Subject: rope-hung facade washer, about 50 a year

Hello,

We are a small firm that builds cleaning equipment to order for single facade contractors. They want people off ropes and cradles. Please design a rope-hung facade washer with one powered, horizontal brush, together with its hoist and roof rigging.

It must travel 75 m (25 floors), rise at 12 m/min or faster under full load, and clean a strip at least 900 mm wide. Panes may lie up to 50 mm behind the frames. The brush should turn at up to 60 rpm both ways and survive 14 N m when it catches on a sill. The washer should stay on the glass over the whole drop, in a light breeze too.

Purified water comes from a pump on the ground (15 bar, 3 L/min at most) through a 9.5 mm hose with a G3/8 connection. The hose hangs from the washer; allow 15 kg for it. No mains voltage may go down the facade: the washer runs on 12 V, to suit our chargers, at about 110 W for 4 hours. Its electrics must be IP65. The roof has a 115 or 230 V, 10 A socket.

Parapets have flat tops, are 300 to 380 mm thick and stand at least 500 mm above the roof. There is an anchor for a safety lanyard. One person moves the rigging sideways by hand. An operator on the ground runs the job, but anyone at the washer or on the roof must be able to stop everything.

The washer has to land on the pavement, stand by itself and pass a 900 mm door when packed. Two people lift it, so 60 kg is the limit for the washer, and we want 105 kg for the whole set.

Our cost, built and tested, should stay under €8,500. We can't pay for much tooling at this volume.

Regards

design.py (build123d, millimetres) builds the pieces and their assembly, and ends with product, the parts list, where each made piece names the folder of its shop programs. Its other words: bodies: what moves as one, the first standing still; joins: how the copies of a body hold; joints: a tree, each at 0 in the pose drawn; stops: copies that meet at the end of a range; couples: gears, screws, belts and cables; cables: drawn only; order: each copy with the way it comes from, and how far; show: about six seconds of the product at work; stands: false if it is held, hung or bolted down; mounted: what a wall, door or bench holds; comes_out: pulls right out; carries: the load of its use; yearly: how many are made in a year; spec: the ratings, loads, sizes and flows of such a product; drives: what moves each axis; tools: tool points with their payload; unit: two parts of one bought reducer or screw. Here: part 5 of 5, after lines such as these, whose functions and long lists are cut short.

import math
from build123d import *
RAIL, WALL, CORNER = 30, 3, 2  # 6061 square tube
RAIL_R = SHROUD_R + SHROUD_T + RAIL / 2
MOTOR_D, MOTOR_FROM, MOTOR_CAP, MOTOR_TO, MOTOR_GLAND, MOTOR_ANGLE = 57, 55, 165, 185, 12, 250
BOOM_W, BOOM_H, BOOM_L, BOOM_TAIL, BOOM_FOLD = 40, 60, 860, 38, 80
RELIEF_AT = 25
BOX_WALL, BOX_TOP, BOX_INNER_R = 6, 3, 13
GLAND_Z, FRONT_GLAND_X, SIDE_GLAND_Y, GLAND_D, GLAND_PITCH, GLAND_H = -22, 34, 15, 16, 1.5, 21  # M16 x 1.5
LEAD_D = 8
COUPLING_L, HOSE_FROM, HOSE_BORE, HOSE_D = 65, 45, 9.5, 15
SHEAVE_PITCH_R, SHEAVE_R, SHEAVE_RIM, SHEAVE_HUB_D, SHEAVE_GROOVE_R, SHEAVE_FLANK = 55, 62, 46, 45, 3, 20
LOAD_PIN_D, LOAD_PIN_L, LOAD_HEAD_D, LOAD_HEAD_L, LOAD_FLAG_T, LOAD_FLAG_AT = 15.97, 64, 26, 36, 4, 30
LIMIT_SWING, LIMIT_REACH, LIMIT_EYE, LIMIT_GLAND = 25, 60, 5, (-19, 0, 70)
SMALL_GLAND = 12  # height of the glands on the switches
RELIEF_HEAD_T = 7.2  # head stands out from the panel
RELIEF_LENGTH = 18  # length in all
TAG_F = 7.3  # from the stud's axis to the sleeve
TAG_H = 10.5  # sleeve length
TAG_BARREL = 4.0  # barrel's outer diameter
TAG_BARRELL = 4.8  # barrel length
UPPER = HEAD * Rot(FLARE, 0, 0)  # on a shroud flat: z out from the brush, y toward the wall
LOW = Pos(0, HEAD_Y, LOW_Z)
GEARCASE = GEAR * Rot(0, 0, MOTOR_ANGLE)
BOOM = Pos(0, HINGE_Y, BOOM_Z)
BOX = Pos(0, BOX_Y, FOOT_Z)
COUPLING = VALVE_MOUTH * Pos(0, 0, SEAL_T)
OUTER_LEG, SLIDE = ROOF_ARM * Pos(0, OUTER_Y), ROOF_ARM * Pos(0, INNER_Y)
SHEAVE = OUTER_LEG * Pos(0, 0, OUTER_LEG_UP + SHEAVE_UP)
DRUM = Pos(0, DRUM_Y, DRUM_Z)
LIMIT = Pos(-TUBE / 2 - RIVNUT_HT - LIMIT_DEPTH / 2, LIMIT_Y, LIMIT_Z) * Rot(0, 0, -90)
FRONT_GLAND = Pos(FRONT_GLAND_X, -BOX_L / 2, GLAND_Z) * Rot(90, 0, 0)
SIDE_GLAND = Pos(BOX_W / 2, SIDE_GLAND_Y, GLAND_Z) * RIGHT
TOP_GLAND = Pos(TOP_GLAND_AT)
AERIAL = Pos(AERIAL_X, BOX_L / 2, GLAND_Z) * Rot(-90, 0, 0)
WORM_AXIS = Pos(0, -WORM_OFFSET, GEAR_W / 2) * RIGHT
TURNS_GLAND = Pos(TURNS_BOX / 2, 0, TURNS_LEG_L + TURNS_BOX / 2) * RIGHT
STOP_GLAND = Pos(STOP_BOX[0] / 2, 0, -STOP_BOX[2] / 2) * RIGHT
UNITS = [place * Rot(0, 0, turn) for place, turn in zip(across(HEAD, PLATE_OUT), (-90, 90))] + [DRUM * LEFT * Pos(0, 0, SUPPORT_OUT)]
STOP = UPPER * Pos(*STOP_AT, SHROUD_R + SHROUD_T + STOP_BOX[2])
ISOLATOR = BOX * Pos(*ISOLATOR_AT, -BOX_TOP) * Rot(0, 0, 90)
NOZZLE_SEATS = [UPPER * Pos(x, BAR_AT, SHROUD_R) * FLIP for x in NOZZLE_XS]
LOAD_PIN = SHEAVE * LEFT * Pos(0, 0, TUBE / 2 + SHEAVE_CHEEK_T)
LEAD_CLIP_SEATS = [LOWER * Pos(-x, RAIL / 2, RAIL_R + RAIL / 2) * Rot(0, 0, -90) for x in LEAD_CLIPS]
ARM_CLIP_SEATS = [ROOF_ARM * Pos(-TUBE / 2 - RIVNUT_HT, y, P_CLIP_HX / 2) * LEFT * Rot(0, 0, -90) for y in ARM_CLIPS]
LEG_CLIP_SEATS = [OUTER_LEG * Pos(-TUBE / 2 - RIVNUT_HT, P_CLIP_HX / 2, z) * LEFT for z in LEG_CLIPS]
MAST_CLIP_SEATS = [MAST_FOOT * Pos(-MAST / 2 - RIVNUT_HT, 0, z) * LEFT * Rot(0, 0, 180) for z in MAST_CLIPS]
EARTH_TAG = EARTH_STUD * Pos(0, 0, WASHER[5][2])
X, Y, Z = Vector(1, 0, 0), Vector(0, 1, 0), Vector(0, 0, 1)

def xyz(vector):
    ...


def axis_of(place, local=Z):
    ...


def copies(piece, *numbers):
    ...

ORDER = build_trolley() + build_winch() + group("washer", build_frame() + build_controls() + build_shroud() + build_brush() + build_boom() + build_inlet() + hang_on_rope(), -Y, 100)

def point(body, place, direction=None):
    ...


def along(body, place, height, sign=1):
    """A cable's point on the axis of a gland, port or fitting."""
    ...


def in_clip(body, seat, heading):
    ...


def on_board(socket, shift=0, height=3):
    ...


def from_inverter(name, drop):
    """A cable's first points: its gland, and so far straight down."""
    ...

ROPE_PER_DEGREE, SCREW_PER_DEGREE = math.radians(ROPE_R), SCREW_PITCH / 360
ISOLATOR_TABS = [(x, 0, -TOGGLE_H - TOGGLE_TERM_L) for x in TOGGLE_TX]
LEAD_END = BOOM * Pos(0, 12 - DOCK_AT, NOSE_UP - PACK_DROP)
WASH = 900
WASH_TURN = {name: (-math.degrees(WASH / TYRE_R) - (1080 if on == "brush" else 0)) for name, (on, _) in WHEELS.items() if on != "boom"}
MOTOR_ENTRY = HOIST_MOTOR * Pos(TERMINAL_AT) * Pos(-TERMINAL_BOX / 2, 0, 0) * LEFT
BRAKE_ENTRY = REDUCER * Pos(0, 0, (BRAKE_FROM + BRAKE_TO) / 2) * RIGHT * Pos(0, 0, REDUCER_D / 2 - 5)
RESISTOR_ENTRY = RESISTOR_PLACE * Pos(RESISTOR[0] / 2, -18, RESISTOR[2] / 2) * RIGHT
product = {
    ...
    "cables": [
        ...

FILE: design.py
        {"name": "battery lead", "d": LEAD_D, "finish": "black rubber", "through": [
            point("boom", LEAD_END, Y), point("boom", BOOM * Pos(0, -RELIEF_AT, RELIEF_LENGTH - RELIEF_HEAD_T - BOOM_H / 2), -Z), point("boom", BOOM * Pos(0, -RELIEF_AT, -BOOM_H / 2 - RELIEF_HEAD_T), -Z),
            point("frame", BOOM * Pos(8, -55, -95), (0.6, -0.3, -1)), point("frame", BOOM * Pos(42, -30, -122), (0.2, 1, 0)),  # slack for the fold
            point("frame", BOOM * Pos(42, 40, -105), (0, 1, 1)), along("frame", BOX * FRONT_GLAND, GLAND_H + 8, -1), along("frame", BOX * FRONT_GLAND, -BOX_WALL, -1), point("frame", on_board("battery"), Y)]},
        {"name": "motor lead", "d": LEAD_D, "finish": "black rubber", "through": [
            point("frame", on_board("motor"), X), along("frame", BOX * SIDE_GLAND, -BOX_WALL), along("frame", BOX * SIDE_GLAND, GLAND_H + 4),
            *[in_clip("frame", seat, X) for seat in LEAD_CLIP_SEATS], point("frame", LOW * Pos(470, -85, 40), (1, -0.3, 0)),
            point("frame", LOW * Pos(580, -122, 45), (1, -0.1, 0.1)), along("frame", GEARCASE * WORM_AXIS, MOTOR_TO + MOTOR_GLAND + 4, -1), along("frame", GEARCASE * WORM_AXIS, MOTOR_TO, -1)]},
        {"name": "stop lead", "d": LEAD_D, "finish": "black rubber", "through": [
            along("frame", STOP * STOP_GLAND, SMALL_GLAND), point("frame", UPPER * Pos(-28, RAIL / 2, RAIL_R + RAIL / 2 + LEAD_D), -axis_of(UPPER, Y)),
            *[in_clip("frame", seat, -Z) for seat in MAST_CLIP_SEATS], along("frame", BOX * TOP_GLAND, GLAND_H + 4, -1), along("frame", BOX * TOP_GLAND, -2 * BOX_WALL, -1)]},
        *[{"name": "stop wire", "d": 1.5, "finish": "red plastic", "through": [along("frame", BOX * TOP_GLAND, -2 * BOX_WALL, -1), point("frame", on_board("stop", shift, 1), Z)]}
          for shift in (-1.25, 1.25)],
        *[{"name": "isolator wire", "d": 1.5, "finish": "red plastic", "through": [point("frame", ISOLATOR * Pos(tab), -Z), point("frame", on_board("isolator", shift, 1), Z)]}
          for tab, shift in zip(ISOLATOR_TABS, (1.25, -1.25))],
        {"name": "aerial lead", "d": 1.2, "finish": "black plastic", "through": [along("frame", BOX * AERIAL, -BOX_WALL, -1), point("frame", on_board("aerial", 0, 1), Z)]},
        {"name": "hoist motor cable", "d": 9, "finish": "black rubber", "through": [
            *from_inverter("motor", 5), point("rig", DRUM * Pos(-35, 254, -65), X), point("rig", DRUM * Pos(200, 235, -50), (1, 0, 0.4)),
            point("rig", DRUM * Pos(330, 190, 50), (0.4, -0.5, 1)), along("rig", MOTOR_ENTRY, 40, -1), along("rig", MOTOR_ENTRY, 15, -1)]},
        {"name": "brake cable", "d": 6, "finish": "black rubber", "through": [
            *from_inverter("brake", 5), point("rig", DRUM * Pos(-35, 228, -65), X), point("rig", DRUM * Pos(130, 185, -50), (1, -0.5, 0.4)),
            along("rig", BRAKE_ENTRY, 30, -1), along("rig", BRAKE_ENTRY, 0, -1)]},
        {"name": "resistor cable", "d": 7, "finish": "black rubber", "through": [
            *from_inverter("resistor", 15), point("rig", DRUM * Pos(-35, 202, -75), X), point("rig", DRUM * Pos(75, 195, 10), (0.1, -0.2, 1)),
            along("rig", RESISTOR_ENTRY, 35, -1), along("rig", RESISTOR_ENTRY, 0, -1)]},
        {"name": "turns cable", "d": 7, "finish": "black rubber", "through": [
            *from_inverter("turns", 5), point("rig", DRUM * Pos(-126, 140, -52), -Y), *[along("rig", UNITS[2] * TURNS_GLAND, SMALL_GLAND + out, -1) for out in (10, 0)]]},
        {"name": "load cable", "d": LEAD_D, "finish": "black rubber", "through": [
            *from_inverter("load", 15), point("rig", DRUM * Pos(-115, 145, -80), -Y), point("rig", DRUM * Pos(-80, -130, -70), (0.2, -1, 0.3)),
            *[in_clip("rig", seat, Z) for seat in LEG_CLIP_SEATS[::-1]], point("rig", SHEAVE * Pos(-118, 0, -40), Z),
            *[along("rig", LOAD_PIN, LOAD_HEAD_L + SMALL_GLAND + out, -1) for out in (4, 0)]]},
        {"name": "limit cable", "d": LEAD_D, "finish": "black rubber", "through": [
            *from_inverter("limit", 60), *[in_clip("rig", seat, -Y) for seat in ARM_CLIP_SEATS[::-1]],
            point("rig", OUTER_LEG * Pos(-40, 0, -90), -Z), along("rig", LIMIT * Pos(LIMIT_GLAND), SMALL_GLAND, -1)]},
        {"name": "earth wire", "d": 3, "finish": "#7fb51e plastic", "through": [
            *from_inverter("earth", 40),
            *[point("rig", EARTH_TAG * Pos(reach, 0, TAG_BARREL / 2), -Y) for reach in (TAG_F + TAG_H + 15, TAG_F + TAG_BARRELL - 0.8)]]},
    ],
    "order": ORDER,
    "show": [
        {"move": {"drum": -WASH / ROPE_PER_DEGREE, "sheave": -math.degrees(WASH / SHEAVE_PITCH_R), "brush": 1080, **WASH_TURN}, "seconds": 3.2, "steady": True},
        {"move": {"pitch": -3}, "seconds": 0.3},
        {"move": {"pitch": 0}, "seconds": 0.3},
        {"move": {"drum": 0, "sheave": 0, "brush": 0, **dict.fromkeys(WASH_TURN, 0)}, "seconds": 3.2, "steady": True},
    ],
    "carries": [{"on": ["Coupling socket-1"], "newtons": 150}],
    "stands": False,
    "mounted": copies("Roller beam", 1, 2, 4),  # the parapet bears the rollers on these beams, and the slider clamps them to it
    "spec": {
        "grams": 105000,
        "volts": 12, "watts": 110, "run_hours": 4, "ip": 65,
        "mates": [["Inlet block-1", "G3/8"], ["Nozzle boss-1", "G1/4"]],
        "loads": [{"on": "Sheave-1", "newtons": 4200, "way": [0, 0, -1]},  # both falls of the rope, with the motor stalled
                  {"on": "Boom axle-1", "newtons": 350, "way": [0, 0, 1]},  # landing
                  {"joint": "brush", "newton_metres": 14}, {"in": "Spray bar-1", "bar": 6}],
        "flows": [{"of": "water", "bar": 3, "in": xyz((COUPLING * Pos(0, 0, COUPLING_L - 2)).position), "out": xyz((seat * Pos(0, 0, 5)).position),
                   "open": {"valve": 0}, "shut": {"valve": 90}} for seat in NOZZLE_SEATS[-1:]],
    },
}
